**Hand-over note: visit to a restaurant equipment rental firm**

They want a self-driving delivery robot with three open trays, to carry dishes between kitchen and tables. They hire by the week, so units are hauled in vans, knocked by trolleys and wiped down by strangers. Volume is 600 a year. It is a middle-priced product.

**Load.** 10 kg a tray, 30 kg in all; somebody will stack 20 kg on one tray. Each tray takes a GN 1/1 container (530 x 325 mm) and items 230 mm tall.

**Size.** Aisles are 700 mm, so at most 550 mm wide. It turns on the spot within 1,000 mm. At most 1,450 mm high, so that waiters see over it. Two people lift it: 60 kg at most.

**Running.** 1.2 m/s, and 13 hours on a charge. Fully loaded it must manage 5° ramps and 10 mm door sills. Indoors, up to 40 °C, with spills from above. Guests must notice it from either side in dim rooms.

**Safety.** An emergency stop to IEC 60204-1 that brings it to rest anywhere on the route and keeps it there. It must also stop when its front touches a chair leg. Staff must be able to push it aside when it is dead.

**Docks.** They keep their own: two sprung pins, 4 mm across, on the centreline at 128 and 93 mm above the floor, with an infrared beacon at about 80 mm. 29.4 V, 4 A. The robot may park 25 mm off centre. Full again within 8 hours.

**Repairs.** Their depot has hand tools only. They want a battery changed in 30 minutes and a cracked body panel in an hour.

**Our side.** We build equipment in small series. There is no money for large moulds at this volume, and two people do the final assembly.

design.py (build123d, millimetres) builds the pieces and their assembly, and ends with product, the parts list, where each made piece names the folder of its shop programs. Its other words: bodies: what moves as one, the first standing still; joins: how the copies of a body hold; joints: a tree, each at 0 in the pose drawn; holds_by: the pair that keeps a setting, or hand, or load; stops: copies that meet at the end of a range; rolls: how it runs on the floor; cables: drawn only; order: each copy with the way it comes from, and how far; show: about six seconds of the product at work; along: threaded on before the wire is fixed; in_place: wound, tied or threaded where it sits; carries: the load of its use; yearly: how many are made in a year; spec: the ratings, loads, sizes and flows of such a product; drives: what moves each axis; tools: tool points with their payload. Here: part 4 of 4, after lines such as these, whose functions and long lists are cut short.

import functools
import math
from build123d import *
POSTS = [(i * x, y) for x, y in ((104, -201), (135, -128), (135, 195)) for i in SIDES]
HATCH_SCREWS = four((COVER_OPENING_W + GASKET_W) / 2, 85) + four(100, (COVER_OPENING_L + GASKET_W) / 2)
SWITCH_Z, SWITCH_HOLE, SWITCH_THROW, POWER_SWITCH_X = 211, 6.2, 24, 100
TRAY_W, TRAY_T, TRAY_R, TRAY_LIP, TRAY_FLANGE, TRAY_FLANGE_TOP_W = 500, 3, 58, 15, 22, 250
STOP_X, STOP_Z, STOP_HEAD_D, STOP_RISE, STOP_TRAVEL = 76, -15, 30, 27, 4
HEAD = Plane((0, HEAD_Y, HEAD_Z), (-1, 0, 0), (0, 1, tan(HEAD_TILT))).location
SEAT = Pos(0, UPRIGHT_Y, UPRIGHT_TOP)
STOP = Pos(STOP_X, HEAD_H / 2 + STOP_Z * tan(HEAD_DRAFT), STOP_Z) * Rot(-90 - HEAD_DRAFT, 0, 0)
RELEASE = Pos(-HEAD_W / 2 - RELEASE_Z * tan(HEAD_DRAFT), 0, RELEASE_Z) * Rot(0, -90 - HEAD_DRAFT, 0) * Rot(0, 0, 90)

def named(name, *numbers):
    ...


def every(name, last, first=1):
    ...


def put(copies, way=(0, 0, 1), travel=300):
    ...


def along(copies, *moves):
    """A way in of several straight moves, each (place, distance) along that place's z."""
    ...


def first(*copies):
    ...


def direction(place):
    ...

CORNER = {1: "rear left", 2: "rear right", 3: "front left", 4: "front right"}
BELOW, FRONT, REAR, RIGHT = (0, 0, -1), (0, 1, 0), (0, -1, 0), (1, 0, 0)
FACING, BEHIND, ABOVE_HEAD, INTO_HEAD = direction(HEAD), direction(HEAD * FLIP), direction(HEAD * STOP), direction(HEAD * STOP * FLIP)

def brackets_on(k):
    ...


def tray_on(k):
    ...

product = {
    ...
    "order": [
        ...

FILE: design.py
        {"group": "frame", "steps": [
            first("Deck-1"), put("Grommet-1", travel=20), put(every("Cable bush", 4), BELOW, 20), put(every("Deck spacer", len(HATCH_SCREWS)), travel=40),
            put(["Rear upright-1", "Front upright-1"], travel=30), put(every("Upright screw", 8), BELOW, 40),
            put(named("LED strip", 1, 3), (-1, 0, 0), 20), put(named("LED strip", 2, 4), RIGHT, 20), put(every("Light cover", 4), travel=820),
            put("Deck cover-1", travel=850), {"put": every("Upright seal", 2), "in_place": "poured"}, put("Hatch gasket-1", travel=30)]},
        put("@frame", travel=60), put(every("Post screw", 2 * len(POSTS), len(POSTS) + 1), travel=40),  # these hold all that stands on the base
        {"put": ["Hatch-1"], "path": [[0, 0, 5], [450, 0, 0]]}, put(every("Hatch screw", len(HATCH_SCREWS)), travel=30),
        *[step for k in (1, 2, 3) for step in (*brackets_on(k), *tray_on(k))],
        put("Ribbed band-1", REAR, 20), put("Cap-1", travel=30), put(every("Cap screw", 2), FRONT, 30),
        {"group": "speakers", "steps": [first("Head bracket-1"), put("Head grommet-1", travel=12), put("Head grommet-2", FRONT, 20),
                                        put(every("Speaker", 2), BEHIND, 30), put(every("Speaker screw", 8), BEHIND, 20)]},
        {"group": "head", "steps": [first("Head shell-1"), along(["@speakers"], (SEAT, 2.6), (HEAD, 100)), put(every("Head screw", 4), FACING, 40)]},
        put("@head", travel=40), put(every("Upright screw", 12, 9), travel=230),
        put(["Emergency stop switch-1", "Emergency stop button-1"], ABOVE_HEAD, 30),
        along(["Emergency stop nut-1"], (HEAD * STOP, -10), (HEAD, 40)), put("Emergency stop contacts-1", FACING, 40),
        put(["Release switch-1", "Release button-1"], direction(HEAD * RELEASE), 30), along(["Release nut-1"], (HEAD * RELEASE, -24), (HEAD, 40)),
        {"group": "screen", "steps": [first("Bezel-1"), put("Touch screen-1", FACING, 40), put("Screen computer-1", BEHIND, 40), put(every("Screen screw", 4), BEHIND, 30)]},
        put("@screen", FACING, 40), put(every("Head screw", 9, 5), BEHIND, 50),
        *[{"put": [copy], "path": [[0, 0, 20], [600, 0, 0]]} for copy in ("Dinner plates-1", "Soup plates-1", "Tall dinner plates-1", "Side plates-1")], put("Tub-1"),
    ],
    "show": [
        {"light": True, "seconds": 0.3},
        {"move": {"roll": 1200}, "seconds": 2.6},
        {"move": {"roll": 1130, **{f"{corner} swivel": 180 for corner in CORNER.values()}}, "seconds": 0.8},
        {"move": {"roll": 950}, "seconds": 1.2},
        {"move": {"stop": STOP_TRAVEL}, "seconds": 0.3},
        {"move": {"power switch": SWITCH_THROW}, "light": False, "seconds": 0.3},
    ],
    "spec": {"grams": 52000, "volts": 25.9, "watts": 40, "run_hours": 13, "size": [TRAY_W, None, None]},
}
